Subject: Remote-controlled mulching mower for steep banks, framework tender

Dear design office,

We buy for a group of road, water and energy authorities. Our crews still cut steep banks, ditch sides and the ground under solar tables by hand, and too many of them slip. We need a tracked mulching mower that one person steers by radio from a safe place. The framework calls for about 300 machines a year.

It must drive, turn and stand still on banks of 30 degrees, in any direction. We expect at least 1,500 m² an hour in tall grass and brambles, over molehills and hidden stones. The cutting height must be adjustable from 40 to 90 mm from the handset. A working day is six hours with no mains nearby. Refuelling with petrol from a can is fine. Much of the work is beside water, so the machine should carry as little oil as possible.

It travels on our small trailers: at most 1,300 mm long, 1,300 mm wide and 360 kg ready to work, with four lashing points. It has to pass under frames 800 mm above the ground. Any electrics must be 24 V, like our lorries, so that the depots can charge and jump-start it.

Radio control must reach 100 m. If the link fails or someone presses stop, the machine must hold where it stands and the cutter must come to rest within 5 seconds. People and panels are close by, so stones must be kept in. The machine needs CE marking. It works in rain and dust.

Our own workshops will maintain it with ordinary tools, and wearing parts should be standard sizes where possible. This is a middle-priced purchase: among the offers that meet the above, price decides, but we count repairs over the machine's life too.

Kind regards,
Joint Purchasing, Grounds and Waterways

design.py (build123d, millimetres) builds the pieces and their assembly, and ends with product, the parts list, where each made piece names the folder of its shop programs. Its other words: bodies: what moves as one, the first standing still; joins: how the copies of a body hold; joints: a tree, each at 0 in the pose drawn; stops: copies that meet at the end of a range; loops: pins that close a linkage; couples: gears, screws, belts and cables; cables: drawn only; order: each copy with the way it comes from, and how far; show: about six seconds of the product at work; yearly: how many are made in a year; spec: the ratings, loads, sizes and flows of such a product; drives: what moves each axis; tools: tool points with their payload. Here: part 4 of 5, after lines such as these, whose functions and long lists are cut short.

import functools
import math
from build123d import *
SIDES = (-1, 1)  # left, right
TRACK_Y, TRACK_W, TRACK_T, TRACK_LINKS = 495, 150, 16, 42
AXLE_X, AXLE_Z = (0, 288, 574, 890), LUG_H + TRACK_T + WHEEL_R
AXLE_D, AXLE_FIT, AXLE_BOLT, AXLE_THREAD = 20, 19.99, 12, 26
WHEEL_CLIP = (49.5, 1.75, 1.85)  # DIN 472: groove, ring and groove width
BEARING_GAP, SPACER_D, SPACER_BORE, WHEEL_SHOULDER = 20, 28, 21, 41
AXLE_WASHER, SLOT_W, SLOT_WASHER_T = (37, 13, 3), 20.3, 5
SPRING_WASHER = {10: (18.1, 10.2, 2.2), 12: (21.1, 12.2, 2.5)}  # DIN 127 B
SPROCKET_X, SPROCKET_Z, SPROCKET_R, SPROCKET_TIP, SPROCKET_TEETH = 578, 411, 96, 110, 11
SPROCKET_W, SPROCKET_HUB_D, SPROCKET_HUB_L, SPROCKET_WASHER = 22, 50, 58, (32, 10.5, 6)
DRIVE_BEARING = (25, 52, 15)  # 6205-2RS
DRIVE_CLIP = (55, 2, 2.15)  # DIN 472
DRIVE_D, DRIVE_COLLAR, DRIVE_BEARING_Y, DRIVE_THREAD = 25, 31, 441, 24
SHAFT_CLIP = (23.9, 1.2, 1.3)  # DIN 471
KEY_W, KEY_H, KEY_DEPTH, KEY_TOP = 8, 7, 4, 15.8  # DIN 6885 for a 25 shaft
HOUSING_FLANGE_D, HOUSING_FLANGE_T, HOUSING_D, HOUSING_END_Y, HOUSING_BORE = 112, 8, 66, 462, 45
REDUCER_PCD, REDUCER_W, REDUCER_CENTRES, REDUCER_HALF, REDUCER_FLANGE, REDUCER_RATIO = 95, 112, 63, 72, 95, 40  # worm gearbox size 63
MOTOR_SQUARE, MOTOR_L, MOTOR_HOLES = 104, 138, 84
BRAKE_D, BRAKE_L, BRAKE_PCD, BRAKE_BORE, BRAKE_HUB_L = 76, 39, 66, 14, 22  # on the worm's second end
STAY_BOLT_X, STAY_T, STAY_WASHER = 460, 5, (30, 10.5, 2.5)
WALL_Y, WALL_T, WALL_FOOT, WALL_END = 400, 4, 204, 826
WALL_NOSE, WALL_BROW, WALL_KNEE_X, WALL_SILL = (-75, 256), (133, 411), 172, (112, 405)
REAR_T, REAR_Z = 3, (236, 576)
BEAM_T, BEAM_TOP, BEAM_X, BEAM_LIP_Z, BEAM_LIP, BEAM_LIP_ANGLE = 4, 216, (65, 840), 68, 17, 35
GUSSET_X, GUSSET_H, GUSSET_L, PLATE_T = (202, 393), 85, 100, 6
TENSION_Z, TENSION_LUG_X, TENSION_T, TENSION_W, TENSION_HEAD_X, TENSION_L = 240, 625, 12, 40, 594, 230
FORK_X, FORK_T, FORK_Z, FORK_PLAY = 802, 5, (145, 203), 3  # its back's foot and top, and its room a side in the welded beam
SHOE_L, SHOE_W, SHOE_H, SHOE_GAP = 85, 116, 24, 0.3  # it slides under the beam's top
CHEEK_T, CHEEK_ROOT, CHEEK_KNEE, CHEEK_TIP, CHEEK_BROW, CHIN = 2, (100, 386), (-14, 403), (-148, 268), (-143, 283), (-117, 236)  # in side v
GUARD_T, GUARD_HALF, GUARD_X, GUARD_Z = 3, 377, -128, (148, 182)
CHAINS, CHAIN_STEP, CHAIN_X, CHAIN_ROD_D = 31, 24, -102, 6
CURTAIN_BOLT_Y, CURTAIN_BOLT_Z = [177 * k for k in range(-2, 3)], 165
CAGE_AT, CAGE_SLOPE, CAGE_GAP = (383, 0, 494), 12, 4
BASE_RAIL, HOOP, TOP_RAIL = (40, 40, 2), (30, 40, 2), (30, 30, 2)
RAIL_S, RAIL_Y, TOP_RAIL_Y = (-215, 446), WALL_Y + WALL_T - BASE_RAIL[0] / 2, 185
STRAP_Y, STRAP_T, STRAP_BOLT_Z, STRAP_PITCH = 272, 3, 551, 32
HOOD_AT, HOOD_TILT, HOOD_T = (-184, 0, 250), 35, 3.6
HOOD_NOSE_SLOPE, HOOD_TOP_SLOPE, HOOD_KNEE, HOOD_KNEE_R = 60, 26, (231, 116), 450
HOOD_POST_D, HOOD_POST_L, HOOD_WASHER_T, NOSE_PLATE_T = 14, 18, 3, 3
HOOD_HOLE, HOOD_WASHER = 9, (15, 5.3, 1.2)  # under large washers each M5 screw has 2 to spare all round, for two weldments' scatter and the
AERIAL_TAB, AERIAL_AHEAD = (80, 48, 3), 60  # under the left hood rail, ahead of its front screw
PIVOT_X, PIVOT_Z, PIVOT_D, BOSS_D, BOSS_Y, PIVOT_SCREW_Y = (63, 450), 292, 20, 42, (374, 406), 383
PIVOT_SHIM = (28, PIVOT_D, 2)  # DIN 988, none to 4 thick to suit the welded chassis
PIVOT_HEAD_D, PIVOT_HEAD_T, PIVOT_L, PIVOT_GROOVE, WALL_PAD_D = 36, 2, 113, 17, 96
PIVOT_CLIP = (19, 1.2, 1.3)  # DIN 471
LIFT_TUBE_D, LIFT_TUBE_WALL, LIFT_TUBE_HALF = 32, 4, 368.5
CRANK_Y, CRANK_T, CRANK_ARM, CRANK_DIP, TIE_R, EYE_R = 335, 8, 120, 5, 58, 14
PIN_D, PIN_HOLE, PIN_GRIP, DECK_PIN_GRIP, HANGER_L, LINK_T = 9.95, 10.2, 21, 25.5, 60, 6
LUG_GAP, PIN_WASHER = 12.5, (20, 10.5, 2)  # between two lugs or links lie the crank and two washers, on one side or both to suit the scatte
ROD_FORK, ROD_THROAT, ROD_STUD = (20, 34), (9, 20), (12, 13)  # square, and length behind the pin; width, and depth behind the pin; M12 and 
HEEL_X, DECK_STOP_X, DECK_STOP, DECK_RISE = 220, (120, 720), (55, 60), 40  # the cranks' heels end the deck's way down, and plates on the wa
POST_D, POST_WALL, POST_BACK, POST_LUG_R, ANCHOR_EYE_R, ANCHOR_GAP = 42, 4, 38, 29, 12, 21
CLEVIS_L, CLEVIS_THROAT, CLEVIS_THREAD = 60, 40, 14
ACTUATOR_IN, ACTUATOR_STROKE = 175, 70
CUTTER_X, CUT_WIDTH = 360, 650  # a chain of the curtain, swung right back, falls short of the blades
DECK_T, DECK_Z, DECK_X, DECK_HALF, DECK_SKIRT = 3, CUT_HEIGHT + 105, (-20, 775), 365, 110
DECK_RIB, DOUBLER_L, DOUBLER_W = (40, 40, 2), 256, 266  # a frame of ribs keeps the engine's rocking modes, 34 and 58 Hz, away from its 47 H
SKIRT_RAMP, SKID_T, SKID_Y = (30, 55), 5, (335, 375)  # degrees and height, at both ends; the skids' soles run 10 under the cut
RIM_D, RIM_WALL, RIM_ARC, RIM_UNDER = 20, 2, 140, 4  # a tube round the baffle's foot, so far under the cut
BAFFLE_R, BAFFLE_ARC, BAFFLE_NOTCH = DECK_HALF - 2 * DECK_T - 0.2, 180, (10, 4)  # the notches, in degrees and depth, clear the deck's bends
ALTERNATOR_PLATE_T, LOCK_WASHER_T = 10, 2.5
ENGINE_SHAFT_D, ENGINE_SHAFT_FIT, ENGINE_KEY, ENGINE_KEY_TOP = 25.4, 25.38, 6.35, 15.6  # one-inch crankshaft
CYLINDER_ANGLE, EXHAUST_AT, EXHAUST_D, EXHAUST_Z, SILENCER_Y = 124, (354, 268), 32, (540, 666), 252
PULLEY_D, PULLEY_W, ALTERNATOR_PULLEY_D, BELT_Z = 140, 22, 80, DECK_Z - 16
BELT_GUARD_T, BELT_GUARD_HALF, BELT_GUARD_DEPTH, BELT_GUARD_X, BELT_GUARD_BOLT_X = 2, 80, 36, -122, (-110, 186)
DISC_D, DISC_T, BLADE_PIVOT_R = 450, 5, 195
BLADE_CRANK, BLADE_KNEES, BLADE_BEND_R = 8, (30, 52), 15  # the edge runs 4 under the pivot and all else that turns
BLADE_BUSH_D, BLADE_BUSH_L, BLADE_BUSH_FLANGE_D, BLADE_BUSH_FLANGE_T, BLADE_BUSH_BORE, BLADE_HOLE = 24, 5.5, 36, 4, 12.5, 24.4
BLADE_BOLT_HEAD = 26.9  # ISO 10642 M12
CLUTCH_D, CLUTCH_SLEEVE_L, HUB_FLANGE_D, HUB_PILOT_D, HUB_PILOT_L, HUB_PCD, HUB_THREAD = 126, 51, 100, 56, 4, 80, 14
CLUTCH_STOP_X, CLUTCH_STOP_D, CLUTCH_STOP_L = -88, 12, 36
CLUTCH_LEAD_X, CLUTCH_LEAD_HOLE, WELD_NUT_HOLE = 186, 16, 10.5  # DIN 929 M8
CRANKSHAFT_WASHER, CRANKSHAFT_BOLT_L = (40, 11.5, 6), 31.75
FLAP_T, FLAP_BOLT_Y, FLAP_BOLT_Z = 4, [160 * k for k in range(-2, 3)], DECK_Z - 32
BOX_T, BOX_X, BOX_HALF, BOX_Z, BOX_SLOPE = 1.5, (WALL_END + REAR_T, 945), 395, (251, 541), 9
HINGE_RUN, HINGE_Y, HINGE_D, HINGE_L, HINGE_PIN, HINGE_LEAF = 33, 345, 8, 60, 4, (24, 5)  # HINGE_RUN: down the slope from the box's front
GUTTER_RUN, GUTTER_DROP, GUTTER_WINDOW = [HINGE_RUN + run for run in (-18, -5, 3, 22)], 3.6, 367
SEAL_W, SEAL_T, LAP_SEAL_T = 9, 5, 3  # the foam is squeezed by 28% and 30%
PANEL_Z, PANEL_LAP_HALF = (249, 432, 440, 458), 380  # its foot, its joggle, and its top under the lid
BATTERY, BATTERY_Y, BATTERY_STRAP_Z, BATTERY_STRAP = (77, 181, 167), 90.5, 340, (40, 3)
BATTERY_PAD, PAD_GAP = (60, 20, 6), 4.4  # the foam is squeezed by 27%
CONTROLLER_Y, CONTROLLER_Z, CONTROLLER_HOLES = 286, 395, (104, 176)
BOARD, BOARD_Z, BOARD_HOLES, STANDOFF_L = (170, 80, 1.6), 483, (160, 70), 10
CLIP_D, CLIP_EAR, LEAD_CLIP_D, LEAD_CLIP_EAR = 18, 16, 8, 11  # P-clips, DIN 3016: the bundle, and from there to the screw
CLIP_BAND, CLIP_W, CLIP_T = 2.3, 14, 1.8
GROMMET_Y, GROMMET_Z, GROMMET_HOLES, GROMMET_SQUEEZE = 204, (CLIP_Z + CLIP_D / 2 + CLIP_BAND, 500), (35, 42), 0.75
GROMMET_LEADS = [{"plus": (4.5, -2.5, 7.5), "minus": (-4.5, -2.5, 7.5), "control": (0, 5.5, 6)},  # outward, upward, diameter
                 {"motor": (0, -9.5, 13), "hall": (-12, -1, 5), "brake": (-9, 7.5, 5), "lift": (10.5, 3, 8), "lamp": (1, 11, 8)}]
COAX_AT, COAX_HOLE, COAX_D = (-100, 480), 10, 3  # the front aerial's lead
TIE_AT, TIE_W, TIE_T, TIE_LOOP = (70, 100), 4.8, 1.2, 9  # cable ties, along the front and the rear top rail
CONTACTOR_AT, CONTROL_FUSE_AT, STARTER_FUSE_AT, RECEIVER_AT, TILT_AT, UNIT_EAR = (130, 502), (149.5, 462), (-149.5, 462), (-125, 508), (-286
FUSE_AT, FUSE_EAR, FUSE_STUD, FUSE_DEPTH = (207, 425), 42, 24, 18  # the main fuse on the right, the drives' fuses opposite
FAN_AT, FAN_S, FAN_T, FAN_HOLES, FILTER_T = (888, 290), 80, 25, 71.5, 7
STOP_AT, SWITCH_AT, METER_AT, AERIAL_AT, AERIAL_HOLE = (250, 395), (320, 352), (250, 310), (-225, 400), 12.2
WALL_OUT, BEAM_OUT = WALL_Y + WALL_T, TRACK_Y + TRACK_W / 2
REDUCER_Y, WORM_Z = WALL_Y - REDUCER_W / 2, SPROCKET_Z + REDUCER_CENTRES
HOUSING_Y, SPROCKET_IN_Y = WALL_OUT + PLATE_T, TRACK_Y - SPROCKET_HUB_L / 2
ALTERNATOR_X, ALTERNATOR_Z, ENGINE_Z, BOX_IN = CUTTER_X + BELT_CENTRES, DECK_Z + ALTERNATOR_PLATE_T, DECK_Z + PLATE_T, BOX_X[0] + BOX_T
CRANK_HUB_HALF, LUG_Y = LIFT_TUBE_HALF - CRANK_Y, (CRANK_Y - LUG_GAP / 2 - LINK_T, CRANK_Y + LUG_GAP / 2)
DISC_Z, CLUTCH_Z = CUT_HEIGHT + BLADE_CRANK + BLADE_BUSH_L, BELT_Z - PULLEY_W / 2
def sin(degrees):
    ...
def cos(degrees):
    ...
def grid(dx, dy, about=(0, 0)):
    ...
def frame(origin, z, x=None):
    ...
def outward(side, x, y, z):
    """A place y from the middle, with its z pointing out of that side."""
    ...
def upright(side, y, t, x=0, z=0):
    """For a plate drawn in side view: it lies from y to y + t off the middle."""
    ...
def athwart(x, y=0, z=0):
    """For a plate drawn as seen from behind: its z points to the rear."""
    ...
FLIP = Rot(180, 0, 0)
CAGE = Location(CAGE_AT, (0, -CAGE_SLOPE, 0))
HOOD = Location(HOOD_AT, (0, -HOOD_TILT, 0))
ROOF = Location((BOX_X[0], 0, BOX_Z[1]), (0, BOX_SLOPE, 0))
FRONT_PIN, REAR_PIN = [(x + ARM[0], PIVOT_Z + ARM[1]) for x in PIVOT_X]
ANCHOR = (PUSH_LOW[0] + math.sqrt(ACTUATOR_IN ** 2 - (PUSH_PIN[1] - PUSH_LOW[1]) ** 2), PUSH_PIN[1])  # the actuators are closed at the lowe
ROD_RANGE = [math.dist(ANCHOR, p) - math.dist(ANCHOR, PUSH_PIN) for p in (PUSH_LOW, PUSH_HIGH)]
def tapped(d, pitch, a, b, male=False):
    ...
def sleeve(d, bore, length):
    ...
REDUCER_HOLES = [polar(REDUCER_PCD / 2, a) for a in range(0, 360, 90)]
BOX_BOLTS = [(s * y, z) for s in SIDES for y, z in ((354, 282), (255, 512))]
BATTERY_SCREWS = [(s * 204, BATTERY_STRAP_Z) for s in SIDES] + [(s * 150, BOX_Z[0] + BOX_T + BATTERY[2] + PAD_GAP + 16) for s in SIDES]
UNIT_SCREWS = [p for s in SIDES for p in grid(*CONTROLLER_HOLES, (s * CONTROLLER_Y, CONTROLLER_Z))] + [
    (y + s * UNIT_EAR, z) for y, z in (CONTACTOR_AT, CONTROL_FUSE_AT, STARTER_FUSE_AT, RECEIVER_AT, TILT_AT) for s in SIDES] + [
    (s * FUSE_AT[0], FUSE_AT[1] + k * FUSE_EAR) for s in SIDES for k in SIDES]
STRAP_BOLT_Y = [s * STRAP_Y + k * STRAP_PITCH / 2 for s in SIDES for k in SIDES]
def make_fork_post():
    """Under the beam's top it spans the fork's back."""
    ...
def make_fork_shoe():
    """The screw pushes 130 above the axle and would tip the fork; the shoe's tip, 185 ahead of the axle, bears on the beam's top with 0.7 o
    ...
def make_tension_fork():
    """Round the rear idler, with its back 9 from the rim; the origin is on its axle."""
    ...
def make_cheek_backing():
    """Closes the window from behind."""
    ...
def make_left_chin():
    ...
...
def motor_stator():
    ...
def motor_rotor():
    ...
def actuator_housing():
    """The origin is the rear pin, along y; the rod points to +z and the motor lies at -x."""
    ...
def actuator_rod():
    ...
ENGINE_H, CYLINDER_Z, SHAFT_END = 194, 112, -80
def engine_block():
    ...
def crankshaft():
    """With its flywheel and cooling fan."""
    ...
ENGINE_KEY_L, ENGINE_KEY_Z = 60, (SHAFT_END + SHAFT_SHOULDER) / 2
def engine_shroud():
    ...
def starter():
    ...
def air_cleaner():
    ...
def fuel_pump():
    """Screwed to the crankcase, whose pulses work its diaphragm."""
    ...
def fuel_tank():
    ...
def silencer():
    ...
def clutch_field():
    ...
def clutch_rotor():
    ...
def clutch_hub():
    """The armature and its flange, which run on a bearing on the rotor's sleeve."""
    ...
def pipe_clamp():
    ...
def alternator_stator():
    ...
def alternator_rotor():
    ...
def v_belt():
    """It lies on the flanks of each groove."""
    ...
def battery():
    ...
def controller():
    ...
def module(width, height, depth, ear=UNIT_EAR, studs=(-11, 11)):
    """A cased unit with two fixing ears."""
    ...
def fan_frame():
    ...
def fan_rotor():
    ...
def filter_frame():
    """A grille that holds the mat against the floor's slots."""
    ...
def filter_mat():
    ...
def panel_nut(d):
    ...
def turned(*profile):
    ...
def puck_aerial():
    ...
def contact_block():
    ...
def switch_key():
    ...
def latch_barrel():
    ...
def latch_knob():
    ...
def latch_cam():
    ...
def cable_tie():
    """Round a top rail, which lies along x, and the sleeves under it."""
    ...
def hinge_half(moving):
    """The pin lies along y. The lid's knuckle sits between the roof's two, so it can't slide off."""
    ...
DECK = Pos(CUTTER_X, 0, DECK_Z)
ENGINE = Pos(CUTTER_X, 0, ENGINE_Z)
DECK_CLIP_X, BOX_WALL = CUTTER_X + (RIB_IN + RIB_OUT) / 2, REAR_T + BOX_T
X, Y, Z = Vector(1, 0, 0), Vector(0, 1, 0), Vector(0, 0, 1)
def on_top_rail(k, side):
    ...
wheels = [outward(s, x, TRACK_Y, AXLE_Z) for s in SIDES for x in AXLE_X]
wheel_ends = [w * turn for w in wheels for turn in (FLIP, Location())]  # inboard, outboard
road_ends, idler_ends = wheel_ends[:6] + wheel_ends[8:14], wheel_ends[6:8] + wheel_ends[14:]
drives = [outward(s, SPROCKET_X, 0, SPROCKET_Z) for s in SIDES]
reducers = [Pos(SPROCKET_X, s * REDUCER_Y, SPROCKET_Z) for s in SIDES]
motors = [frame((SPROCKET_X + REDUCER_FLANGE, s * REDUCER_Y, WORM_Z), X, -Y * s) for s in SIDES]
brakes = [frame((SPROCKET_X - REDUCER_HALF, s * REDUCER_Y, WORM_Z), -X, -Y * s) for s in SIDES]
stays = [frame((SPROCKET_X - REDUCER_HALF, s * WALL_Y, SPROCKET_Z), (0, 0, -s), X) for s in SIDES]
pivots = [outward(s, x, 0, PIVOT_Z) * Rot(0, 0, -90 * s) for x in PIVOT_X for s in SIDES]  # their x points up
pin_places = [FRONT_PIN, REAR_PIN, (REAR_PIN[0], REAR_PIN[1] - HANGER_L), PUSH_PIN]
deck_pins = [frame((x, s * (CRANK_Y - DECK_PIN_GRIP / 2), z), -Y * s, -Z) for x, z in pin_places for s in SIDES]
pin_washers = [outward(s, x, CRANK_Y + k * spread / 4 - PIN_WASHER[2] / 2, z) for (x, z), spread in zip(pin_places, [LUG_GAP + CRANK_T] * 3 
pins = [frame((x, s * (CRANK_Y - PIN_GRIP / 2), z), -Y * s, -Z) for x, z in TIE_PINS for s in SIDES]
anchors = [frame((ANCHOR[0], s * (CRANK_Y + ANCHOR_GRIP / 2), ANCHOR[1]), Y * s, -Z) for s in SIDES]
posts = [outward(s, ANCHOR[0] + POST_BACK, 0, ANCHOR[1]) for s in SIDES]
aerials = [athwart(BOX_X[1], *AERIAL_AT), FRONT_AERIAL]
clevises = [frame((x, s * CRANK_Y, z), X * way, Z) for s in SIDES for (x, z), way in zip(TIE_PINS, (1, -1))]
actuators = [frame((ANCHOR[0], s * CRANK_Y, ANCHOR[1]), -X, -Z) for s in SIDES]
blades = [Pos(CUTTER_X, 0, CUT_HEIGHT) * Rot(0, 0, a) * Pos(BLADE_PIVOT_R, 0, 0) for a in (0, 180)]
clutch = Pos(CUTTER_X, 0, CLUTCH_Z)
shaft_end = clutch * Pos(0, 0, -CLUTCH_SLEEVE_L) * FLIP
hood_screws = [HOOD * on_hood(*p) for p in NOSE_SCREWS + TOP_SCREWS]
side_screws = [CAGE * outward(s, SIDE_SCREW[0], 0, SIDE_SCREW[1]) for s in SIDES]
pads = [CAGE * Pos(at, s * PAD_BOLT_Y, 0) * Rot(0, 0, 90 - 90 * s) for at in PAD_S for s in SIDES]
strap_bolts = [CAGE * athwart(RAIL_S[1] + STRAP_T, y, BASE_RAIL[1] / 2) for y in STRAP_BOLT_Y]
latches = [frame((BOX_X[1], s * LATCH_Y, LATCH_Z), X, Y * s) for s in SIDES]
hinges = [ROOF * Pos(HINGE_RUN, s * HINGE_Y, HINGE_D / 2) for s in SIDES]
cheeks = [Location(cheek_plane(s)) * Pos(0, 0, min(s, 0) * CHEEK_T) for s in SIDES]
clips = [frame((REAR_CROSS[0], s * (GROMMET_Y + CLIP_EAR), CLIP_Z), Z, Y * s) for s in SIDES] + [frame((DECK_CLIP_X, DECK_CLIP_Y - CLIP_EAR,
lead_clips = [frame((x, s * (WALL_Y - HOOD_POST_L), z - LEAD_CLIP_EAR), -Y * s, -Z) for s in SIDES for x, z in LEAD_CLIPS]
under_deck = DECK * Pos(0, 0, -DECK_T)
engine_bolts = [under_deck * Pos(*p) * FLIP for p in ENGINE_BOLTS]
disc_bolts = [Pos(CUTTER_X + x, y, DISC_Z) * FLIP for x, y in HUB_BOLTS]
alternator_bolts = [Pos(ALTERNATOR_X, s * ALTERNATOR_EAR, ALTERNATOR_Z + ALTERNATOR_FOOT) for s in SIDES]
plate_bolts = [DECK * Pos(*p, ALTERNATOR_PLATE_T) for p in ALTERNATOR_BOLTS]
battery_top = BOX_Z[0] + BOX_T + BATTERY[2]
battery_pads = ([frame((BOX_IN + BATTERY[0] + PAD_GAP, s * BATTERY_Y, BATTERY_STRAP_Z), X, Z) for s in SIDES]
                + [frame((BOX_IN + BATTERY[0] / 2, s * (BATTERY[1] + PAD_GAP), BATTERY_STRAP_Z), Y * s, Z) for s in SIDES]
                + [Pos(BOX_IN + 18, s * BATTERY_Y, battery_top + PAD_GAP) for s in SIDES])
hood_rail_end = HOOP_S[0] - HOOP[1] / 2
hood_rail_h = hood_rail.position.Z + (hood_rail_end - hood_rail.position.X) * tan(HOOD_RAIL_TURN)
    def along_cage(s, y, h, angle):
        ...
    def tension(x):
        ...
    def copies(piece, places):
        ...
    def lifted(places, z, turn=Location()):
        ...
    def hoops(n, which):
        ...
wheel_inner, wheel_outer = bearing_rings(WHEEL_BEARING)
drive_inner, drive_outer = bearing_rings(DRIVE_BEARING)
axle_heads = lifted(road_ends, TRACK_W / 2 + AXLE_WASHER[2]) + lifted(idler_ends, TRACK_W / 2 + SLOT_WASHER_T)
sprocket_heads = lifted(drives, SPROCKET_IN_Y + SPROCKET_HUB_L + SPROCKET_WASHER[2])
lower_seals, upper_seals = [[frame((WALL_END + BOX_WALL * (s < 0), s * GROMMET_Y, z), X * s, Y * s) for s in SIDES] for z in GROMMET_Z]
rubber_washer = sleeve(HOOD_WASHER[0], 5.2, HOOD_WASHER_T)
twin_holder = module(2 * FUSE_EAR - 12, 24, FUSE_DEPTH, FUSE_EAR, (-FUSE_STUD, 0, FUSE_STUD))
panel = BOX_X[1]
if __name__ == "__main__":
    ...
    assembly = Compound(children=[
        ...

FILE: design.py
        *copies(make_cheek_backing(), [c * Pos(0, 0, s * CHEEK_T) for s, c in zip(SIDES, cheeks)]),  # Cheek backing
        Location() * make_left_chin(),  # Left chin-1
        Location() * make_right_chin(),  # Right chin-1
        *copies(make_cheek_stay(), [Pos(20, s * (WALL_Y - CHEEK_STAY[0] / 2), WALL_BROW[1] + 11) for s in SIDES]),  # Cheek stay
        Location() * make_front_guard(),  # Front guard-1
        *copies(make_guard_side(), [upright(s, GUARD_HALF, GUARD_T) for s in SIDES]),  # Guard side
        *copies(make_pivot_boss(), lifted(pivots, BOSS_Y[0])),  # Pivot boss
        *copies(make_actuator_post(), lifted(posts, POST_Y)),  # Actuator post
        *copies(make_post_lug(), [upright(s, y, LINK_T, *ANCHOR) for s in SIDES for y in (CRANK_Y - ANCHOR_GAP / 2 - LINK_T, CRANK_Y + ANCHOR_GAP / 2)]),  # Post lug
        *copies(make_deck_stop(), [frame((x + s * PLATE_T / 2, s * WALL_Y, DECK_Z + DECK_RISE), -X * s, -Y * s) for s in SIDES for x in DECK_STOP_X]),  # Deck stop
        *copies(make_wall_pad(), lifted(pivots + posts, WALL_Y - PLATE_T)),  # Wall pad
        *copies(make_cage_pad(), lifted(pads, -CAGE_GAP)),  # Cage pad
        *copies(make_hood_post(), lifted(hood_screws, -POST_FOOT) + lifted(clips + lead_clips, -HOOD_POST_L)),  # Hood post
        *copies(p_clip(CLIP_D, CLIP_EAR), [c * Pos(-CLIP_EAR, 0, 0) for c in clips]),  # Cable clip
        *copies(p_clip(LEAD_CLIP_D, LEAD_CLIP_EAR), [c * Pos(-LEAD_CLIP_EAR, 0, 0) for c in lead_clips]),  # Lead clip
        *copies(cap_screw(5, 10), lifted(clips + lead_clips, CLIP_T)),  # Clip screw

        Location() * make_curtain_bar(),  # Curtain bar-1
        frame((CHAIN_X, -CHAIN_ROD_L / 2, CHAIN_ROD_Z), Y) * make_chain_rod(),  # Chain rod-1
        *copies(nut(6, True), [outward(s, CHAIN_X, GUARD_HALF + GUARD_T, CHAIN_ROD_Z) for s in SIDES]),  # Chain rod nut
        *copies(chain(), [Pos(CHAIN_X, y, CHAIN_ROD_Z + CHAIN_ROD_D / 2) for y in CHAIN_Y]),  # Chain
        *copies(bolt(6, 16), [frame((GUARD_X, y, CURTAIN_BOLT_Z), -X) for y in CURTAIN_BOLT_Y]),  # Curtain bolt
        *copies(nut(6, True), [frame((GUARD_X + 2 * GUARD_T, y, CURTAIN_BOLT_Z), X) for y in CURTAIN_BOLT_Y]),  # Curtain nut

        *copies(make_track(), [upright(s, TRACK_Y, 0) for s in SIDES]),  # Track
        *copies(make_wheel(), wheels),  # Wheel
        *copies(wheel_inner, lifted(wheel_ends, BEARING_GAP / 2)),  # Wheel bearing inner
        *copies(wheel_outer, lifted(wheel_ends, BEARING_GAP / 2)),  # Wheel bearing outer
        *copies(circlip(WHEEL_CLIP), lifted(wheels, WHEEL_SEAT + 0.05)),  # Wheel circlip
        *copies(make_bearing_spacer(), lifted(wheels, -BEARING_GAP / 2)),  # Bearing spacer
        *copies(make_wheel_spacer(), lifted(road_ends, WHEEL_SEAT)),  # Wheel spacer
        *copies(make_idler_spacer(), lifted(idler_ends, WHEEL_SEAT)),  # Idler spacer
        *copies(make_axle(), wheels),  # Axle
        *copies(sleeve(*AXLE_WASHER), lifted(road_ends, TRACK_W / 2)),  # Axle washer
        *copies(make_slot_washer(), lifted(idler_ends, TRACK_W / 2)),  # Slot washer
        *copies(spring_washer(AXLE_BOLT), axle_heads),  # Axle spring washer
        *copies(bolt(AXLE_BOLT, 30), lifted(axle_heads, SPRING_WASHER[AXLE_BOLT][2])),  # Axle bolt
        *copies(make_tension_fork(), [Pos(AXLE_X[3], s * TRACK_Y, AXLE_Z) for s in SIDES]),  # Tension fork
        *copies(make_fork_post(), tension(FORK_X - TENSION_T)),  # Fork post
        *copies(make_fork_shoe(), [Pos(FORK_X - TENSION_T, s * TRACK_Y, BEAM_TOP - BEAM_T - SHOE_GAP) for s in SIDES]),  # Fork shoe
        *copies(bolt(16, TENSION_L), lifted(tension(TENSION_HEAD_X), 0, FLIP)),  # Tension screw
        *copies(nut(16, True), tension(TENSION_LUG_X + TENSION_T)),  # Tension nut
        *copies(nut(16), tension(TENSION_HEAD_X) + lifted(tension(FORK_X - TENSION_T), 0, FLIP)),  # Jam nut
        *copies(nut(16), tension(FORK_X)),  # Post nut

        *copies(make_sprocket(), [upright(s, TRACK_Y, 0, SPROCKET_X, SPROCKET_Z) for s in SIDES]),  # Sprocket
        *copies(make_drive_shaft(), drives),  # Drive shaft
        *copies(key(KEY_W, KEY_H, DRIVE_KEYS[0][1]), [d * Pos(DRIVE_D / 2 - KEY_DEPTH, 0, DRIVE_KEYS[0][0]) for d in drives]),  # Reducer key
        *copies(key(KEY_W, KEY_H, DRIVE_KEYS[1][1]), [d * Rot(0, 0, a) * Pos(DRIVE_D / 2 - KEY_DEPTH, 0, DRIVE_KEYS[1][0]) for d in drives for a in (0, 180)]),  # Sprocket key
        *copies(make_bearing_housing(), lifted(drives, HOUSING_Y)),  # Bearing housing
        *copies(cap_screw(8, 30), [d * Pos(*p, HOUSING_Y + HOUSING_FLANGE_T) for d in drives for p in REDUCER_HOLES]),  # Housing screw
        *copies(drive_inner, lifted(drives, DRIVE_BEARING_Y)),  # Drive bearing inner
        *copies(drive_outer, lifted(drives, DRIVE_BEARING_Y)),  # Drive bearing outer
        *copies(circlip(DRIVE_CLIP), lifted(drives, DRIVE_BEARING_Y + DRIVE_BEARING[2] + 0.05)),  # Drive circlip
        *copies(shaft_circlip(SHAFT_CLIP), lifted(drives, SHAFT_CLIP_Y - SHAFT_CLIP[1] - 0.05)),  # Shaft circlip
        *copies(make_sprocket_spacer(), lifted(drives, DRIVE_BEARING_Y + DRIVE_BEARING[2])),  # Sprocket spacer
        *copies(make_sprocket_washer(), lifted(drives, SPROCKET_IN_Y + SPROCKET_HUB_L)),  # Sprocket washer
        *copies(spring_washer(10), sprocket_heads),  # Sprocket spring washer
        *copies(cap_screw(10, 30), lifted(sprocket_heads, SPRING_WASHER[10][2])),  # Sprocket screw
        *copies(reducer_case(), reducers),  # Reducer case
        *copies(worm_wheel(), lifted(drives, REDUCER_Y)),  # Worm wheel
        *copies(worm(), motors),  # Worm
        *copies(motor_stator(), motors),  # Motor stator
        *copies(motor_rotor(), motors),  # Motor rotor
        *copies(cap_screw(8, 20), [m * Pos(*p, 10) for m in motors for p in grid(MOTOR_HOLES, MOTOR_HOLES)]),  # Motor screw
        *copies(brake_body(), brakes),  # Brake body
        *copies(brake_rotor(), brakes),  # Brake rotor
        *copies(cap_screw(4, 45), [b * Pos(*p, BRAKE_L) for b in brakes for p in BRAKE_SCREWS]),  # Brake screw
        *copies(make_reducer_stay(), stays),  # Reducer stay
        *copies(bolt(8, 16), [stay * frame((-STAY_T, y, 0), -X) for stay in stays for y in STAY_HOLES]),  # Stay bolt
        *copies(sleeve(*STAY_WASHER), [outward(s, STAY_BOLT_X, WALL_OUT, SPROCKET_Z) for s in SIDES]),  # Stay washer
        *copies(button_screw(10, 25), [outward(s, STAY_BOLT_X, WALL_OUT + STAY_WASHER[2], SPROCKET_Z) for s in SIDES]),  # Stay screw
        *copies(nut(10, True), [outward(s, STAY_BOLT_X, WALL_Y - STAY_T, SPROCKET_Z) * FLIP for s in SIDES]),  # Stay nut

        pivots[1] * make_lift_tube(),  # Lift tube-1
        *copies(make_crank_hub(), lifted(pivots[2:], CRANK_Y)),  # Crank hub
        *copies(make_front_crank(), [upright(s, CRANK_Y - CRANK_T / 2, CRANK_T, PIVOT_X[0], PIVOT_Z) for s in SIDES]),  # Front crank
        *copies(make_rear_crank(), [upright(s, CRANK_Y - CRANK_T / 2, CRANK_T, PIVOT_X[1], PIVOT_Z) for s in SIDES]),  # Rear crank
        *copies(flanged_bush(), lifted(pivots, LIFT_TUBE_HALF) + lifted(pivots[2:], CRANK_Y - CRANK_HUB_HALF, FLIP)),  # Lift bush
        *copies(sleeve(*PIVOT_SHIM), lifted(pivots, BOSS_Y[0] - PIVOT_SHIM[2])),  # Pivot shim
        *copies(make_pivot_pin(), lifted(pivots, BOSS_Y[1])),  # Pivot pin
        *copies(shaft_circlip(PIVOT_CLIP), lifted(pivots[2:], BOSS_Y[1] + PIVOT_CLIP_Z - PIVOT_CLIP[1] - 0.05)),  # Pivot circlip
        *copies(set_screw(8, 12), [p * frame((PIVOT_GROOVE / 2 + 12, 0, PIVOT_SCREW_Y), X) for p in pivots]),  # Pivot set screw
        *copies(make_hanger_link(), [upright(s, y, LINK_T, *REAR_PIN) for s in SIDES for y in LUG_Y]),  # Hanger link
        *copies(make_deck_pin(), deck_pins),  # Deck pin
        *copies(sleeve(*PIN_WASHER), pin_washers),  # Pin washer
        *copies(make_link_pin(), pins),  # Link pin
        *copies(make_anchor_pin(), anchors),  # Anchor pin
        *copies(e_clip(), [p for places, grip in ((deck_pins, DECK_PIN_GRIP), (pins, PIN_GRIP), (anchors, ANCHOR_GRIP)) for p in lifted(places, -grip - 1.02)]),  # Pin clip
        *copies(make_tie_rod(), lifted(clevises[::2], TIE_INSET)),  # Tie rod
        *copies(clevis(), clevises),  # Clevis
        *copies(nut(10), lifted(clevises, CLEVIS_L)),  # Clevis nut
        *copies(actuator_housing(), actuators),  # Actuator housing
        *copies(actuator_rod(), lifted(actuators, -ROD_RANGE[0])),  # Actuator rod
        *copies(make_rod_fork(), lifted(actuators, ACTUATOR_IN - ROD_RANGE[0])),  # Rod fork

        DECK * make_deck(),  # Deck-1
        DECK * Location((0, 0, -DECK_T - BAFFLE_H / 2), (0, 0, -BAFFLE_ARC / 2)) * make_baffle(),  # Baffle-1
        Location((CUTTER_X, 0, RIM_Z), (0, 0, -RIM_ARC / 2)) * make_baffle_rim(),  # Baffle rim-1
        *copies(make_skid(), [DECK * Pos(0, s * sum(SKID_Y) / 2, 0) for s in SIDES]),  # Skid
        DECK * make_engine_doubler(),  # Engine doubler-1
        *copies(make_deck_rib(), [DECK * Location((s * (DOUBLER_L + DECK_RIB[0]) / 2, -TUBES["deck_rib"][1] / 2, DECK_RIB[1] / 2), (0, 0, 90)) for s in SIDES]),  # Deck rib
        *copies(make_engine_rib(), [DECK * Pos(-RIB_IN, s * (DOUBLER_W + DECK_RIB[0]) / 2, DECK_RIB[1] / 2) for s in SIDES]),  # Engine rib
        DECK * Pos(CLUTCH_STOP_X, 0, 0) * FLIP * make_clutch_stop(),  # Clutch stop-1
        under_deck * Pos(CLUTCH_LEAD_X, 0, 0) * grommet(CLUTCH_LEAD_HOLE, DECK_T, [(0, 0, GROMMET_LEADS[0]["control"][2])]),  # Deck grommet-1
        *copies(make_front_lug(), [upright(s, y, LINK_T, *FRONT_PIN) for s in SIDES for y in LUG_Y]),  # Front lug
        *copies(make_rear_lug(), [upright(s, CRANK_Y - CRANK_T / 2, CRANK_T, *pin_places[2]) for s in SIDES]),  # Rear lug
        athwart(DECK_X[1], 0, FLAP_BOLT_Z) * make_rear_flap(),  # Rear flap-1
        athwart(DECK_X[1] + FLAP_T, 0, FLAP_BOLT_Z) * make_flap_strip(),  # Flap strip-1
        *copies(bolt(6, 20), [athwart(DECK_X[1] + FLAP_T + DECK_T, y, FLAP_BOLT_Z) for y in FLAP_BOLT_Y]),  # Flap bolt
        *copies(nut(6, True), [athwart(DECK_X[1] - DECK_T, y, FLAP_BOLT_Z) * FLIP for y in FLAP_BOLT_Y]),  # Flap nut
        ENGINE * engine_block(),  # Engine block-1
        ENGINE * crankshaft(),  # Crankshaft-1
        ENGINE * engine_shroud(),  # Engine shroud-1
        ENGINE * starter(),  # Starter-1
        ENGINE * air_cleaner(),  # Air cleaner-1
        ENGINE * fuel_tank(),  # Fuel tank-1
        ENGINE * fuel_pump(),  # Fuel pump-1
        ENGINE * silencer(),  # Silencer-1
        Pos(*EXHAUST_AT, EXHAUST_Z[0]) * make_tail_pipe(),  # Tail pipe-1
        Pos(*EXHAUST_AT, EXHAUST_Z[0]) * pipe_clamp(),  # Pipe clamp-1
        *copies(sleeve(16.6, 10.7, LOCK_WASHER_T), engine_bolts + disc_bolts),  # Lock washer
        *copies(bolt(10, 30), lifted(engine_bolts, LOCK_WASHER_T)),  # Engine bolt
        Pos(ALTERNATOR_X, 0, DECK_Z) * make_alternator_plate(),  # Alternator plate-1
        Pos(ALTERNATOR_X, 0, ALTERNATOR_Z) * alternator_stator(),  # Alternator stator-1
        Pos(ALTERNATOR_X, 0, ALTERNATOR_Z) * alternator_rotor(),  # Alternator rotor-1
        *copies(sleeve(13.5, 8.7, LOCK_WASHER_T), alternator_bolts),  # Alternator washer
        *copies(bolt(8, 20), lifted(alternator_bolts, LOCK_WASHER_T)),  # Alternator bolt
        *copies(sleeve(16, 8.4, 1.6), plate_bolts),  # Plate washer
        *copies(bolt(8, 25), lifted(plate_bolts, 1.6)),  # Plate bolt
        *copies(weld_nut(), [under_deck * Pos(*p) * FLIP for p in ALTERNATOR_BOLTS]),  # Plate nut
        Pos(CUTTER_X, 0, BELT_Z) * v_belt(),  # V-belt-1
        under_deck * make_belt_guard(),  # Belt guard-1
        under_deck * athwart(BELT_GUARD_X - BELT_GUARD_T) * make_guard_end(),  # Guard end-1
        *copies(bolt(8, 20), [under_deck * Pos(*p, -BELT_GUARD_T) * FLIP for p in BELT_GUARD_BOLTS]),  # Guard bolt
        *copies(weld_nut(), [DECK * Pos(x, y, PLATE_T * (x < 0)) for x, y in BELT_GUARD_BOLTS]),  # Guard nut
        ENGINE * Pos(ENGINE_SHAFT_D / 2 - 3.6, 0, ENGINE_KEY_Z) * key(ENGINE_KEY, ENGINE_KEY, ENGINE_KEY_L),  # Engine key-1
        Pos(CUTTER_X, 0, BELT_Z) * make_engine_pulley(),  # Engine pulley-1
        clutch * clutch_field(),  # Clutch field-1
        clutch * clutch_rotor(),  # Clutch rotor-1

        clutch * clutch_hub(),  # Clutch hub-1
        shaft_end * make_crankshaft_washer(),  # Crankshaft washer-1
        shaft_end * Pos(0, 0, CRANKSHAFT_WASHER[2]) * bolt(11.1, CRANKSHAFT_BOLT_L),  # Crankshaft bolt-1
        Pos(CUTTER_X, 0, DISC_Z) * make_cutter_disc(),  # Cutter disc-1
        *copies(bolt(10, 20), lifted(disc_bolts, LOCK_WASHER_T)),  # Disc bolt
        *copies(make_blade(), blades),  # Blade
        *copies(make_blade_bush(), lifted(blades, BLADE_CRANK)),  # Blade bush
        *copies(countersunk_screw(12, 35, BLADE_BOLT_HEAD), lifted(blades, BLADE_CRANK - BLADE_BUSH_FLANGE_T, FLIP)),  # Blade bolt
        *copies(nut(12, True), lifted(blades, BLADE_CRANK + BLADE_BUSH_L + DISC_T)),  # Blade nut

        CAGE * Pos(RAIL_S[0], -RAIL_Y, BASE_RAIL[1] / 2) * make_left_base_rail(),  # Left base rail-1
        CAGE * Pos(RAIL_S[0], RAIL_Y, BASE_RAIL[1] / 2) * make_right_base_rail(),  # Right base rail-1
        CAGE * Location((RAIL_S[1] - BASE_RAIL[0] / 2, RAIL_Y, BASE_RAIL[1] / 2), (0, 0, -90)) * make_cage_tie(),  # Cage tie-1
        *copies(make_crush_sleeve(), lifted(strap_bolts, -STRAP_T - BASE_RAIL[0])),  # Crush sleeve
        *copies(make_hoop_top(), [hoop_place(k, 0) for k in range(3)]),  # Hoop top
        *copies(make_hoop_shoulder(), hoops(1, (0, 1))),  # Hoop shoulder
        *copies(make_rear_shoulder(), hoops(1, (2,))),  # Rear shoulder
        *copies(make_front_leg(), hoops(2, (0,))),  # Front leg
        *copies(make_front_stub(), hoops(3, (0,))),  # Front stub
        *copies(make_middle_leg(), hoops(2, (1,))),  # Middle leg
        *copies(make_rear_leg(), hoops(2, (2,))),  # Rear leg
        *copies(make_front_top_rail(), [along_cage(top_rail_line(0)[0][0], s * TOP_RAIL_Y, top_rail_line(0)[0][1], top_rail(0)[2]) for s in SIDES]),  # Front top rail
        *copies(make_rear_top_rail(), [along_cage(top_rail_line(1)[0][0], s * TOP_RAIL_Y, top_rail_line(1)[0][1], top_rail(1)[2]) for s in SIDES]),  # Rear top rail
        *copies(make_hood_rail(), [along_cage(hood_rail_end, s * TOP_RAIL_Y, hood_rail_h, HOOD_RAIL_TURN) * Pos(-HOOD_RAIL_L, 0, 0) for s in SIDES]),  # Hood rail
        FRONT_AERIAL * make_aerial_tab(),  # Aerial tab-1
        *copies(cable_tie(), [on_top_rail(k, s) * Pos(at, 0, 0) for k, at in enumerate(TIE_AT) for s in SIDES]),  # Cable tie
        *copies(make_cage_tab(), pads),  # Cage tab
        *copies(bolt(8, 20), lifted(pads, CAGE_GAP)),  # Cage bolt
        *copies(nut(8, True), lifted(pads, -CAGE_GAP, FLIP)),  # Cage nut
        *copies(make_cage_strap(), [Pos(WALL_END, s * STRAP_Y, STRAP_BOLT_Z) for s in SIDES]),  # Cage strap
        *copies(bolt(8, 55), strap_bolts),  # Tie bolt
        *copies(bolt(8, 20), [athwart(WALL_END + REAR_T, y, STRAP_BOLT_Z) for y in STRAP_BOLT_Y]),  # Strap bolt
        *copies(nut(8, True), lifted(strap_bolts, -STRAP_T - BASE_RAIL[0], FLIP) + [athwart(WALL_END - STRAP_T, y, STRAP_BOLT_Z) * FLIP for y in STRAP_BOLT_Y]),  # Strap nut

        HOOD * make_hood(),  # Hood-1
        HOOD * headlight(-1),  # Left headlight-1
        HOOD * headlight(1),  # Right headlight-1
        HOOD * lens(-1),  # Left lens-1
        HOOD * lens(1),  # Right lens-1
        *copies(rivet_nut(), lifted(side_screws, WALL_OUT)),  # Rivet nut
        *copies(rubber_washer, lifted(hood_screws, -HOOD_T - HOOD_WASHER_T) + lifted(side_screws, WALL_OUT + 1)),  # Rubber washer
        *copies(sleeve(*HOOD_WASHER), hood_screws),  # Hood washer
        *copies(sleeve(*HOOD_WASHER), lifted(side_screws, SKIRT_Y + SKIRT_RISE)),  # Skirt washer
        *copies(button_screw(5, 16), lifted(hood_screws, HOOD_WASHER[2])),  # Hood screw
        *copies(button_screw(5, 25), lifted(side_screws, SKIRT_Y + SKIRT_RISE + HOOD_WASHER[2])),  # Skirt screw

        Pos(BOX_X[0], 0, 0) * make_box(),  # Box-1
        Pos(BOX_X[0], 0, 0) * make_lid(),  # Lid-1
        Pos(BOX_X[0], 0, 0) * make_lid_gutter(),  # Lid gutter-1
        ROOF * Pos(GUTTER_RUN[3] - SEAL_W / 2 - 1, 0, SEAL_T - BOX_T - GUTTER_DROP) * foam(2 * (SEAL_Y + SEAL_W), SEAL_W, SEAL_T),  # Lid seal-1
        *copies(side_seal(), [Pos(BOX_X[0], s * (SEAL_Y + SEAL_W / 2), 0) for s in SIDES]),  # Side seal
        frame((panel - GUTTER_DROP + LAP_SEAL_T, 0, PANEL_Z[3] - SEAL_W / 2), X, Z) * foam(2 * (SEAL_Y + SEAL_W), SEAL_W, LAP_SEAL_T),  # Lap seal-1
        athwart(panel - BOX_T) * panel_seal(),  # Panel seal-1
        *copies(hinge_half(False), hinges),  # Hinge roof half
        *copies(hinge_half(True), hinges),  # Hinge lid half
        *copies(turned((0, 0), (HINGE_PIN / 2 - 0.5, 0), (HINGE_PIN / 2, 0.5), (HINGE_PIN / 2, HINGE_L), (0, HINGE_L)), [h * frame((0, -s * HINGE_L / 2, 0), Y * s) for s, h in zip(SIDES, hinges)]),  # Hinge pin
        *copies(latch_barrel(), latches),  # Latch barrel
        *copies(latch_knob(), latches),  # Latch knob
        *copies(latch_cam(), latches),  # Latch cam
        *copies(panel_nut(19), lifted(latches, -BOX_T, FLIP)),  # Latch nut
        *copies(clinch_nut(5), [athwart(BOX_X[0] + SEAL_X - BOX_T, *p) * FLIP for p in PANEL_SCREWS]),  # Panel nut
        Pos(BOX_X[0], 0, 0) * make_rear_panel(),  # Rear panel-1
        *copies(button_screw(5, 12), [athwart(panel, *p) for p in PANEL_SCREWS]),  # Panel screw
        *copies(bolt(8, 16), [athwart(BOX_IN, *p) for p in BOX_BOLTS]),  # Box bolt
        *copies(nut(8, True), [athwart(WALL_END, *p) * FLIP for p in BOX_BOLTS]),  # Box nut
        *copies(grommet(GROMMET_HOLES[0], BOX_WALL, GROMMET_LEADS[0].values()), lower_seals),  # Lower grommet
        *copies(grommet(GROMMET_HOLES[1], BOX_WALL, GROMMET_LEADS[1].values()), upper_seals),  # Upper grommet
        athwart(WALL_END, *COAX_AT) * grommet(COAX_HOLE, BOX_WALL, [(0, 0, COAX_D)]),  # Aerial grommet-1
        *copies(battery(), [Pos(BOX_IN, s * BATTERY_Y, BOX_Z[0] + BOX_T) for s in SIDES]),  # Battery
        Pos(BOX_IN, 0, BATTERY_STRAP_Z) * make_battery_strap(),  # Battery strap-1
        Pos(BOX_IN, 0, battery_top + PAD_GAP) * make_battery_clamp(),  # Battery clamp-1
        *copies(foam(*BATTERY_PAD), battery_pads),  # Battery pad
        *copies(button_screw(6, 12), [athwart(BOX_IN + (BATTERY_STRAP[1] if k < 2 else CLAMP_T), *p) for k, p in enumerate(BATTERY_SCREWS)]),  # Battery screw
        *copies(controller(), [athwart(BOX_IN, s * CONTROLLER_Y, CONTROLLER_Z) for s in SIDES]),  # Motor controller
        athwart(BOX_IN, *CONTACTOR_AT) * module(44, 42, 56),  # Contactor-1
        athwart(BOX_IN, *FUSE_AT) * Rot(0, 0, 90) * twin_holder,  # Main fuse-1
        athwart(BOX_IN, -FUSE_AT[0], FUSE_AT[1]) * Rot(0, 0, 90) * twin_holder,  # Drive fuse-1
        athwart(BOX_IN, *CONTROL_FUSE_AT) * module(44, 24, 24),  # Control fuse-1
        athwart(BOX_IN, *STARTER_FUSE_AT) * module(44, 24, 24),  # Starter fuse-1
        athwart(BOX_IN, *RECEIVER_AT) * module(46, 28, 16, studs=(-11, 0, 11)),  # Receiver-1
        athwart(BOX_IN, *TILT_AT) * module(42, 30, 20),  # Tilt sensor-1
        *copies(button_screw(4, 12), [athwart(BOX_IN + (4 if k < 8 else 3), *p) for k, p in enumerate(UNIT_SCREWS)]),  # Unit screw
        *copies(sleeve(4.2, 3, STANDOFF_L), [athwart(BOX_X[0], *p) for p in STANDOFFS]),  # Standoff
        athwart(BOX_X[0] + STANDOFF_L, 0, BOARD_Z) * make_control_board(),  # Control board-1
        *copies(button_screw(3, 6), [athwart(BOX_X[0] + STANDOFF_L + BOARD[2], *p) for p in STANDOFFS]),  # Board screw
        Pos(*FAN_AT, BOX_Z[0] + BOX_T) * fan_frame(),  # Fan frame-1
        Pos(*FAN_AT, BOX_Z[0] + BOX_T) * fan_rotor(),  # Fan rotor-1
        Pos(*FAN_AT, BOX_Z[0]) * FLIP * filter_frame(),  # Filter frame-1
        Pos(*FAN_AT, BOX_Z[0]) * FLIP * filter_mat(),  # Filter mat-1
        *copies(button_screw(4, 20), [Pos(*p, BOX_Z[0] - FILTER_T) * FLIP for p in FAN_SCREWS]),  # Fan screw
        *copies(nut(4, True), [Pos(*p, BOX_Z[0] + BOX_T + 4) for p in FAN_SCREWS]),  # Fan nut
        athwart(panel, *STOP_AT) * turned((0, -13), (11, -13), (11, 0), (14.75, 0), (14.75, 11, 1.2), (9.15, 11), (9.15, 5), (0, 5)),  # Stop button-1
        athwart(panel, *STOP_AT) * turned((0, 10), (9, 10), (9, 20), (20, 20, 1.5), (20, 39, 9.5), (0, 39)),  # Stop button head-1
        athwart(panel - BOX_T, *STOP_AT) * FLIP * panel_nut(22),  # Stop button nut-1
        athwart(panel, *STOP_AT) * contact_block(),  # Stop contacts-1
        athwart(panel - BOX_T, *SWITCH_AT) * turned((0, -42), (22, -42, 4), (22, 0), (11, 0), (11, 12), (0, 12)),  # Main switch-1
        athwart(panel, *SWITCH_AT) * panel_nut(22),  # Main switch nut-1
        athwart(panel + 10.5, *SWITCH_AT) * switch_key(),  # Main switch key-1
        athwart(panel, *METER_AT) * turned((0, -30), (14.25, -30), (14.25, 0), (18, 0), (18, 5, 2), (0, 5)),  # Voltmeter-1
        athwart(panel - BOX_T, *METER_AT) * FLIP * panel_nut(28.5),  # Voltmeter nut-1
        *copies(puck_aerial(), aerials),  # Aerial
        *copies(panel_nut(12), [a * Pos(0, 0, -t) * FLIP for a, t in zip(aerials, (BOX_T, AERIAL_TAB[2]))]),  # Aerial nut
    ])


# ---------------------------------------------------------------- product

BLACK, ZINC, S235, DC01 = "#1b1b1d paint", "zinc steel", "mild steel S235", "steel DC01"
UP, DOWN, FRONT, REAR = Z, -Z, -X, X
CAGE_UP, CAGE_REAR = Vector(-sin(CAGE_SLOPE), 0, cos(CAGE_SLOPE)), Vector(cos(CAGE_SLOPE), 0, sin(CAGE_SLOPE))
HOOD_UP, NOSE_UP, TOP_UP = [Vector(-sin(a), 0, cos(a)) for a in (HOOD_TILT, HOOD_NOSE_SLOPE, HOOD_TOP_SLOPE)]
BOTH = [(1, "left", -Y), (2, "right", Y)]  # copy number, name and outward way of each side


def of(name, *numbers):
    return [f"{name}-{k}" for k in numbers]


def every(name, count):
    return of(name, *range(1, count + 1))


def pair(name, k):
    """The k-th two copies."""
    return of(name, 2 * k - 1, 2 * k)


def triple(name, k):
    return of(name, 3 * k - 2, 3 * k - 1, 3 * k)


def wall_posts(k):
    """Posts 1 to 8 carry the hood, 9 to 11 the clips of the deck's cables, and the rest those of the lift's leads."""
    return of("Hood post", *range(9 + 3 * k, 12 + 3 * k))


def made(names, material=S235, finish=BLACK):
    return {name: {"folder": name.lower().replace(" ", "_").replace("-", "_"), "material": material, "finish": finish} for name in names.split(", ")}


def unit(title, material, finish, grams, **more):
    return {"bought": title, "material": material, "finish": finish, "grams": grams, **more}


def neck(d, pitch, z0, z1, male=False):
    return [tapped(d, pitch, (0, 0, z0), (0, 0, z1), male)]


REDUCER, MOTOR = "worm gearbox size 63, 40:1, 25 mm hollow shaft, 62 register, faces tapped M8, second worm end with brake seat", "brushless motor 24 V 1200 W 3000 rpm with Hall sensors"
BRAKE = "spring-applied holding brake 4 N m, 24 V 20 W, 76 across, bore 14, with friction flange and dust cover"
CLUTCH = "electromagnetic blade clutch with spring-applied brake, 24 V 52 W, clutch 80 N m, brake 15 N m, bore 25.4, flange output"
PETROL = "petrol engine 452 cc 9.6 kW, vertical 25.4 mm shaft, 24 V electric start, automatic choke, oil pump, pulse fuel pump, with silencer and a tank with weighted pick-up and roll-over vent"
ALTERNATOR, ACTUATOR = "self-exciting alternator 28 V 55 A with regulator and 80 mm pulley", f"electric linear actuator 24 V, 2500 N, holds 5000 N, 5 mm/s, stroke {ACTUATOR_STROKE}, M12 rod end, with end switches"
STOP, SWITCH = "mushroom emergency stop switch for a 22.3 hole, latching, 2 NC, 10 A", "battery main switch 24 V 300 A"
LATCH, HINGE, FAN = "quarter-turn latch 19 mm with wing knob", "weld-on three-knuckle hinge, 8 across, 60 long, with drive-in pin", "cooling fan 24 V 2.4 W, 80 square, 25 deep"
METER, AERIAL, FILTER = "round voltmeter 24 V, 29 mm hole", "puck aerial 2.4 GHz, M12 stud", "filter for an 80 mm fan, with washable mat"

# A screw with neither lock nut nor lock washer goes in with medium thread locker, which is not listed as a join
PIECES = {
    **made("Side wall, Rear wall, Cross tube, Left beam, Right beam, Beam plate, Beam web, Axle saddle, Gusset, Doubler, Tower rib, Tie-down loop, Tension lug, Nose tube, Nose cap, Nose plate, Cheek, Cheek backing, Left chin, Right chin, "
           "Cheek stay, Front guard, Guard side, Pivot boss, Wall pad, Actuator post, Post lug, Deck stop, Cage pad, Hood post, Curtain bar, Tension fork, Fork post, Fork shoe, Bearing housing, Reducer stay, "
           "Lift tube, Crank hub, Front crank, Rear crank, Skid, Baffle rim, "
           "Deck, Deck rib, Engine rib, Baffle, Clutch stop, Engine doubler, Front lug, Rear lug, Flap strip, Alternator plate, Belt guard, Guard end, Left base rail, Right base rail, Cage tie, Crush sleeve, Hoop top, Hoop shoulder, Rear shoulder, "
           "Front leg, Front stub, Middle leg, Rear leg, Front top rail, Rear top rail, Hood rail, Aerial tab, Cage tab, Cage strap"),
    **made("Box, Lid, Lid gutter, Rear panel", DC01),
    **made("Battery strap, Battery clamp", DC01, ZINC),
    **made("Chain rod, Bearing spacer, Wheel spacer, Idler spacer, Sprocket spacer, Hanger link, Tie rod", finish=ZINC),
    **made("Axle, Blade bush, Rod fork", "steel C45", "blackened steel"),
    **made("Drive shaft, Sprocket washer, Slot washer, Link pin, Deck pin, Anchor pin, Crankshaft washer", "steel C45", ZINC),
    **made("Pivot pin", "steel C45", "#1b1b1d paint"),
    **made("Wheel", "cast iron"),
    **made("Sprocket", "ductile iron"),
    **made("Engine pulley", "aluminium 6061-T6", "aluminium"),
    **made("Cutter disc", "structural steel S355"),
    **made("Blade", "wear steel 450 HB"),
    **made("Tail pipe", "stainless steel 304", "chrome"),
    **made("Rear flap", "rubber EPDM", "black rubber"),
    **made("Hood", "ASA", "#f47a1f plastic"),
    **made("Control board", "FR4", "green plastic"),
    **{name: {"bought": size} for name, size in {
        "Curtain bolt": "ISO4017 M6x16", "Curtain nut": "ISO7040 M6", "Chain rod nut": "ISO7040 M6", "Axle bolt": "ISO4017 M12x30", "Tension nut": "ISO7040 M16", "Jam nut": "ISO4032 M16", "Brake screw": "ISO4762 M4x45",
        "Motor screw": "ISO4762 M8x20", "Stay bolt": "ISO4017 M8x16", "Stay nut": "ISO7040 M10", "Pivot set screw": "ISO4026 M8x12", "Clevis nut": "ISO4032 M10", "Flap bolt": "ISO4017 M6x20",
        "Flap nut": "ISO7040 M6", "Engine bolt": "ISO4017 M10x30", "Alternator bolt": "ISO4017 M8x20", "Plate washer": "ISO7089 M8", "Pin washer": "ISO7089 M10", "Plate bolt": "ISO4017 M8x25",
        "Guard bolt": "ISO4017 M8x20", "Panel nut": "CLINCH M5", "Cage nut": "ISO7040 M8", "Clip screw": "ISO4762 M5x10", "Unit nut": "CLINCH M4", "Battery nut": "CLINCH M6",
        "Disc bolt": "ISO4017 M10x20", "Blade bolt": "ISO10642 M12x35", "Blade nut": "ISO7040 M12", "Cage bolt": "ISO4017 M8x20",
        "Panel screw": "ISO7380 M5x12", "Box bolt": "ISO4017 M8x16", "Battery screw": "ISO7380 M6x12", "Unit screw": "ISO7380 M4x12",
        "Standoff": "STANDOFF M3x10", "Board screw": "ISO7380 M3x6", "Fan screw": "ISO7380 M4x20", "Fan nut": "ISO10511 M4"}.items()},
    **{f"Wheel bearing {ring}": unit("sealed ball bearing 6204-2RS, 20 x 47 x 14", "bearing steel", "steel", grams) for ring, grams in (("inner", 30), ("outer", 77))},
    **{f"Drive bearing {ring}": unit("sealed ball bearing 6205-2RS C3, 25 x 52 x 15", "bearing steel", "steel", grams) for ring, grams in (("inner", 38), ("outer", 90))},
    "Tension screw": {"bought": f"ISO4017 M16x{TENSION_L}", "finish": "blackened steel"},
    "Post nut": {"bought": "ISO4032 M16", "finish": "blackened steel"},
    "Hood screw": {"bought": "ISO7380 M5x16", "finish": "blackened steel"},
    "Skirt screw": {"bought": "ISO7380 M5x25", "finish": ZINC},
    "Stay screw": {"bought": "ISO7380 M10x25", "finish": ZINC},
    **{name: {"bought": size, "finish": ZINC} for name, size in (("Tie bolt", "ISO4017 M8x55"), ("Strap bolt", "ISO4017 M8x20"), ("Strap nut", "ISO7040 M8"), ("Box nut", "ISO7040 M8"))},
    "Sprocket screw": {"bought": "ISO4762 M10x30", "finish": ZINC},
    "Housing screw": {"bought": "ISO4762 M8x30", "finish": ZINC},
    "Pin clip": {"bought": "DIN6799 8", "flexible": True},
    "Axle washer": unit("large washer ISO7093 M12, 37 x 3", "steel", ZINC, 22),
    "Stay washer": unit("large washer ISO7093 M10, 30 x 2.5", "steel", "blackened steel", 12),
    "Axle spring washer": unit("spring lock washer M12, DIN 127 B, 12.2 x 21.1 x 2.5", "spring steel", ZINC, 4.5),
    "Sprocket spring washer": unit("spring lock washer M10, DIN 127 B, 10.2 x 18.1 x 2.2", "spring steel", ZINC, 3),
    "Pivot shim": unit("shim ring 20 x 28 x 2, steel, DIN 988", "steel", "steel", 4.7),
    **{name: unit("hexagon weld nut DIN 929 M8", S235, BLACK, 6, threads=neck(8, 1.25, 6.5, -0.9)) for name in ("Plate nut", "Guard nut")},
    "Lock washer": unit("wedge-locking washer pair M10, DIN 25201, 10.7 x 16.6 x 2.5", "steel", ZINC, 2.5),
    "Alternator washer": unit("wedge-locking washer pair M8, DIN 25201, 8.7 x 13.5 x 2.5", "steel", ZINC, 1.6),
    "Crankshaft bolt": unit("hexagon bolt 7/16-20 UNF x 1 1/4 in, grade 8", "steel", ZINC, 36, threads=neck(11.1, 1.27, 0, -CRANKSHAFT_BOLT_L, True)),
    "Wheel circlip": unit("bore circlip DIN 472 47 x 1.75, groove 49.5 x 1.85", "spring steel", "blackened steel", 6.5, flexible=True),
    "Drive circlip": unit("bore circlip DIN 472 52 x 2, groove 55 x 2.15", "spring steel", "blackened steel", 8.4, flexible=True),
    "Shaft circlip": unit("shaft circlip DIN 471 25 x 1.2, groove 23.9 x 1.3", "spring steel", "blackened steel", 1.9, flexible=True),
    "Pivot circlip": unit("shaft circlip DIN 471 20 x 1.2, groove 19 x 1.3", "spring steel", "blackened steel", 1.3, flexible=True),
    "Reducer key": unit("parallel key DIN6885 A 8 x 7 x 90", "steel C45", "steel", 39),
    "Sprocket key": unit("parallel key DIN6885 A 8 x 7 x 50", "steel C45", "steel", 21),
    "Engine key": unit("parallel key 1/4 x 1/4 in x 60", "steel C45", "steel", 18),
    "Lift bush": unit("flanged sintered bush 20 x 26 x 20, flange 32 x 3", "sintered bronze", "brass", 34),
    "Clevis": unit("clevis DIN 71752 G 10 x 40", "steel", ZINC, 116, threads=neck(10, 1.5, CLEVIS_L, CLEVIS_THROAT)),
    "Rivet nut": unit("blind rivet nut M5, flat head, sheet 0.5-3, steel", "steel", ZINC, 2, threads=neck(5, 0.8, -6.5, -12)),
    "Rubber washer": unit("rubber washer 15 x 5.2 x 3", "rubber EPDM", "black rubber", 0.6),
    "Hood washer": unit("large washer ISO7093 M5, 15 x 1.2, painted", "steel", "#f47a1f paint", 1.5),
    "Skirt washer": unit("large washer ISO7093 M5, 15 x 1.2", "steel", ZINC, 1.5),
    "Aerial grommet": unit("one-lead sealing grommet for a 10 mm hole, 4.5 mm panel", "rubber EPDM", "black rubber", 1.5),
    "Lower grommet": unit("three-lead sealing grommet for a 35 mm hole, 4.5 mm panel", "rubber EPDM", "black rubber", 11),
    "Upper grommet": unit("five-lead sealing grommet for a 42 mm hole, 4.5 mm panel", "rubber EPDM", "black rubber", 15),
    "Deck grommet": unit("one-lead sealing grommet for a 16 mm hole, 3 mm panel", "rubber EPDM", "black rubber", 2.5),
    "Cable clip": unit("rubber-lined cable clamp DIN 3016-1, 18 x 12, for an M5 screw", "steel", ZINC, 9),
    "Lead clip": unit("rubber-lined cable clamp DIN 3016-1, 8 x 12, for an M5 screw", "steel", ZINC, 5.8),
    **{name: unit("self-adhesive EPDM foam strip 9 x 5, cut to length", "foam", "black rubber", grams) for name, grams in (("Lid seal", 5), ("Side seal", 1), ("Panel seal", 7))},
    "Lap seal": unit("self-adhesive EPDM foam strip 9 x 3, cut to length", "foam", "black rubber", 3),
    "Battery pad": unit("self-adhesive firm EPDM foam strip 20 x 6, cut to length", "foam", "black rubber", 2),
    "Cable tie": unit("nylon cable tie, 4.8 wide, cut to length", "PA6", "black plastic", 1, flexible=True),
    "Chain": unit("link chain DIN5685-C 4 x 32, 4 links, zinc-plated", "mild steel", ZINC, 35),
    "Track": unit("rubber track 150 wide, 42 links of 61, with steel cords and cores", "rubber", "#2c2c2e rubber", 16000),
    "V-belt": unit("cogged V-belt AX, 13 x 8, inside length 900", "rubber", "black rubber", 98),
    "Reducer case": unit(REDUCER, "aluminium", "aluminium", 3700, threads=[
        *[tapped(8, 1.25, (x, s * REDUCER_W / 2, z), (x, s * (REDUCER_W / 2 - 16), z)) for s in SIDES for x, z in REDUCER_HOLES],
        *[tapped(8, 1.25, (-REDUCER_HALF, s * 30, 0), (14 - REDUCER_HALF, s * 30, 0)) for s in SIDES],
        *[tapped(8, 1.25, (REDUCER_FLANGE, y, z), (REDUCER_FLANGE - 14, y, z)) for y, z in MOTOR_SCREWS],
        *[tapped(4, 0.7, (-REDUCER_HALF, y, z), (8 - REDUCER_HALF, y, z)) for y, z in BRAKE_SEAT]]),
    "Worm wheel": unit(REDUCER, "bronze on a steel hub", "brass", 1900),
    "Worm": unit(REDUCER, "hardened steel", "steel", 640),
    "Motor stator": unit(MOTOR, "aluminium, steel and copper", "black paint", 4300),
    "Motor rotor": unit(MOTOR, "steel", "steel", 1600),
    "Brake body": unit(BRAKE, "steel and copper", "black paint", 780),
    "Brake rotor": unit(BRAKE, "steel hub, disc with linings", "steel", 80),
    "Clutch field": unit(CLUTCH, "steel and copper", ZINC, 1900),
    "Clutch rotor": unit(CLUTCH, "steel", "steel", 620),
    "Clutch hub": unit(CLUTCH, "steel", ZINC, 1450, threads=[tapped(10, 1.5, (*p, -CLUTCH_H), (*p, HUB_THREAD - CLUTCH_H)) for p in HUB_BOLTS]),
    "Actuator housing": unit(ACTUATOR, "aluminium", "aluminium", 820),
    "Actuator rod": unit(ACTUATOR, "stainless steel", "chrome", 220, threads=neck(ROD_STUD[0], 1.75, ACTUATOR_IN - ROD_FORK[1] + ROD_STUD[1], ACTUATOR_IN - ROD_FORK[1], True)),
    "Engine block": unit(PETROL, "aluminium", "#77797c paint", 19000, threads=[tapped(10, 1.5, (*p, 0), (*p, 26)) for p in ENGINE_BOLTS]),
    "Crankshaft": unit(PETROL, "steel", "steel", 8500, threads=neck(11.1, 1.27, SHAFT_END, SHAFT_END + 30)),
    "Engine shroud": unit(PETROL, "steel", "black paint", 1800),
